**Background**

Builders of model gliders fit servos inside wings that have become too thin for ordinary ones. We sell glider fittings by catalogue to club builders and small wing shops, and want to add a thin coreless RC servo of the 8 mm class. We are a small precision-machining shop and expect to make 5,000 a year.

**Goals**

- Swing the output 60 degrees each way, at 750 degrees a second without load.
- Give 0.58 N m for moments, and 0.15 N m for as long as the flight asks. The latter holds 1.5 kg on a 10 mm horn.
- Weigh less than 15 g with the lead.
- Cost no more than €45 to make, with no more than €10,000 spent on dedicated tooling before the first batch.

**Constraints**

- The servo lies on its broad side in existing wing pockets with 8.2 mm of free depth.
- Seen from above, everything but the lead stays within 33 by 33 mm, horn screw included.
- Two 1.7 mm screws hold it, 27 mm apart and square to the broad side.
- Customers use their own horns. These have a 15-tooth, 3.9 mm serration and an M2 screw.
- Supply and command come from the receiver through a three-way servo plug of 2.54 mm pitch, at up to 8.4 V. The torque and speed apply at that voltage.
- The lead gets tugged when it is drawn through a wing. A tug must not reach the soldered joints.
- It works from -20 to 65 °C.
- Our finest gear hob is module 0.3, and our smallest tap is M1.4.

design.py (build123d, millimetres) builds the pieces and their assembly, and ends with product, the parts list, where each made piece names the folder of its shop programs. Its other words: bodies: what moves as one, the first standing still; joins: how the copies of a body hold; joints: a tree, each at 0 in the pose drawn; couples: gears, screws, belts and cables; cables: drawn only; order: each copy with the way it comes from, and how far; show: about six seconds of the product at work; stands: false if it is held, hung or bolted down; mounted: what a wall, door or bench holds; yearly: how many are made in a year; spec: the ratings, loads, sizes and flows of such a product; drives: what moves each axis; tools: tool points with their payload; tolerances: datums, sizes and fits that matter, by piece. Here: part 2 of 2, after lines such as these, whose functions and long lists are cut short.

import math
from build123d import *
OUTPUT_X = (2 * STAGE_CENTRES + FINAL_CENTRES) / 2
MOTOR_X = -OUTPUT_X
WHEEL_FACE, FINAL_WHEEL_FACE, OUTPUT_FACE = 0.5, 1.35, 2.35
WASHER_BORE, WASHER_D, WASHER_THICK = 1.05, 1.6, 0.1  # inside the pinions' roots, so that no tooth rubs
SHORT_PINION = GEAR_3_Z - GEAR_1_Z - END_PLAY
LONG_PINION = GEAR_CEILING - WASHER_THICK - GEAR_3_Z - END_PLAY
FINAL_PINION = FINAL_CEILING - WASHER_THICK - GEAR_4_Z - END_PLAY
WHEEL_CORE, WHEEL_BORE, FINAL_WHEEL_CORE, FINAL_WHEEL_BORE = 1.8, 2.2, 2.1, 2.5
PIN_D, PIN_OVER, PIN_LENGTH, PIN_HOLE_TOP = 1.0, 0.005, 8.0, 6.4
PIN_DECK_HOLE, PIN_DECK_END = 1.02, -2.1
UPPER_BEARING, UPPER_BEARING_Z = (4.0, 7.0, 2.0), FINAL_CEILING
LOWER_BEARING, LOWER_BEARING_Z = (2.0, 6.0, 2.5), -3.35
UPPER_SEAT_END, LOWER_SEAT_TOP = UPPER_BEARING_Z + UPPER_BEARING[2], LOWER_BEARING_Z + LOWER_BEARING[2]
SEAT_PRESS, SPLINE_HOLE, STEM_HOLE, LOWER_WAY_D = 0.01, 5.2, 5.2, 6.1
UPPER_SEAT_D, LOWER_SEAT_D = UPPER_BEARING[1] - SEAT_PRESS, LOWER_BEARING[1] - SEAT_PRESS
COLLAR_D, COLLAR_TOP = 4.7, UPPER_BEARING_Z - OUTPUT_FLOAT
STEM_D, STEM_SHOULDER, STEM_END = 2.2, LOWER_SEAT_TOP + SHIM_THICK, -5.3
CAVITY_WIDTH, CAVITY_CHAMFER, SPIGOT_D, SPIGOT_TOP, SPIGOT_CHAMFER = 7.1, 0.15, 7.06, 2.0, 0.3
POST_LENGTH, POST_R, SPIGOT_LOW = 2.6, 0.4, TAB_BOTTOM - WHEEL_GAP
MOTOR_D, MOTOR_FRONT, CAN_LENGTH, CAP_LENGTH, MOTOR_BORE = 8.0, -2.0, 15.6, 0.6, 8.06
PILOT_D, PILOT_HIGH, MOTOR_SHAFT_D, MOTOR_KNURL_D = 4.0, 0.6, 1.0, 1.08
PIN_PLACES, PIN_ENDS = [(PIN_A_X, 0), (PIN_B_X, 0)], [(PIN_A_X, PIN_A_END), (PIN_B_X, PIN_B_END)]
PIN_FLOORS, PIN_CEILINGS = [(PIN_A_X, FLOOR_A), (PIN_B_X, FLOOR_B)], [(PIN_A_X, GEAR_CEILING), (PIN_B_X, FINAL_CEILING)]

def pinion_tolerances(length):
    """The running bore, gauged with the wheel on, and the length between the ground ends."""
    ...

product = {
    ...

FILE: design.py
    # Each case part has its seats, pin holes, register and thrust faces cut in one set-up, from the seam.
    "tolerances": {
        "Gear cover": {"general": "ISO 2768-fH", "features": [
            {"at": [OUTPUT_X, 0, UPPER_SEAT_END - 1], "d": UPPER_SEAT_D, "size": "H6", "position": 0.015},
            {"at": [OUTPUT_X, 0, 1], "d": CAVITY_WIDTH, "size": "H7", "position": 0.02},
            {"at": [MOTOR_X, 0, 1], "d": CAVITY_WIDTH, "size": "H7", "position": 0.02},
            *[{"at": [x, y, PIN_HOLE_TOP - 0.9], "d": PIN_D, "size": [-0.02, 0], "position": 0.02} for x, y in PIN_PLACES],
            *[{"at": [x, WASHER_D / 2, z], "place": 0.015} for x, z in PIN_CEILINGS],
            {"at": [OUTPUT_X, (SPLINE_HOLE + UPPER_SEAT_D) / 4, UPPER_SEAT_END], "place": 0.015}]},
        "Middle case": {"general": "ISO 2768-fH", "features": [
            {"at": [OUTPUT_X, 0, LOWER_BEARING_Z + 1], "d": LOWER_SEAT_D, "size": "H6", "position": 0.015},
            {"at": [OUTPUT_X, 0, SPIGOT_LOW / 2], "d": SPIGOT_D, "size": "h7", "position": 0.02},
            {"at": [MOTOR_X, 0, SPIGOT_LOW / 2], "d": SPIGOT_D, "size": "h7", "position": 0.02},
            {"at": [MOTOR_X, 0, MOTOR_FRONT + PILOT_HIGH / 2], "d": PILOT_D, "size": "H7", "position": 0.015},
            *[{"at": [x, y, MOTOR_FRONT + 0.3], "d": PIN_DECK_HOLE, "size": [0, 0.015], "position": 0.02} for x, y in PIN_PLACES],
            *[{"at": [x, WASHER_D / 2, z], "place": 0.015} for x, z in PIN_FLOORS],
            {"at": [OUTPUT_X, (STEM_HOLE + LOWER_SEAT_D) / 4, LOWER_BEARING_Z], "place": 0.015}]},
        "Output gear": {"features": [
            {"at": [0, 0, UPPER_SEAT_END - 1], "d": UPPER_BEARING[0], "size": "h5"},
            {"at": [0, 0, LOWER_BEARING_Z + 1], "d": LOWER_BEARING[0], "size": "h5"},
            {"at": [(UPPER_BEARING[0] + COLLAR_D) / 4, 0, COLLAR_TOP], "place": 0.015},
            {"at": [(LOWER_BEARING[0] + STEM_D) / 4, 0, STEM_SHOULDER], "place": 0.015}]},
        "Short pinion": pinion_tolerances(SHORT_PINION),
        "Long pinion": pinion_tolerances(LONG_PINION),
        "Final pinion": pinion_tolerances(FINAL_PINION),
        "Reduction wheel": {"features": [{"at": [0, 0, WHEEL_FACE / 2], "d": WHEEL_BORE, "position": 0.02}]},
        "Final wheel": {"features": [{"at": [0, 0, FINAL_WHEEL_FACE / 2], "d": FINAL_WHEEL_BORE, "position": 0.02}]},
    },
}
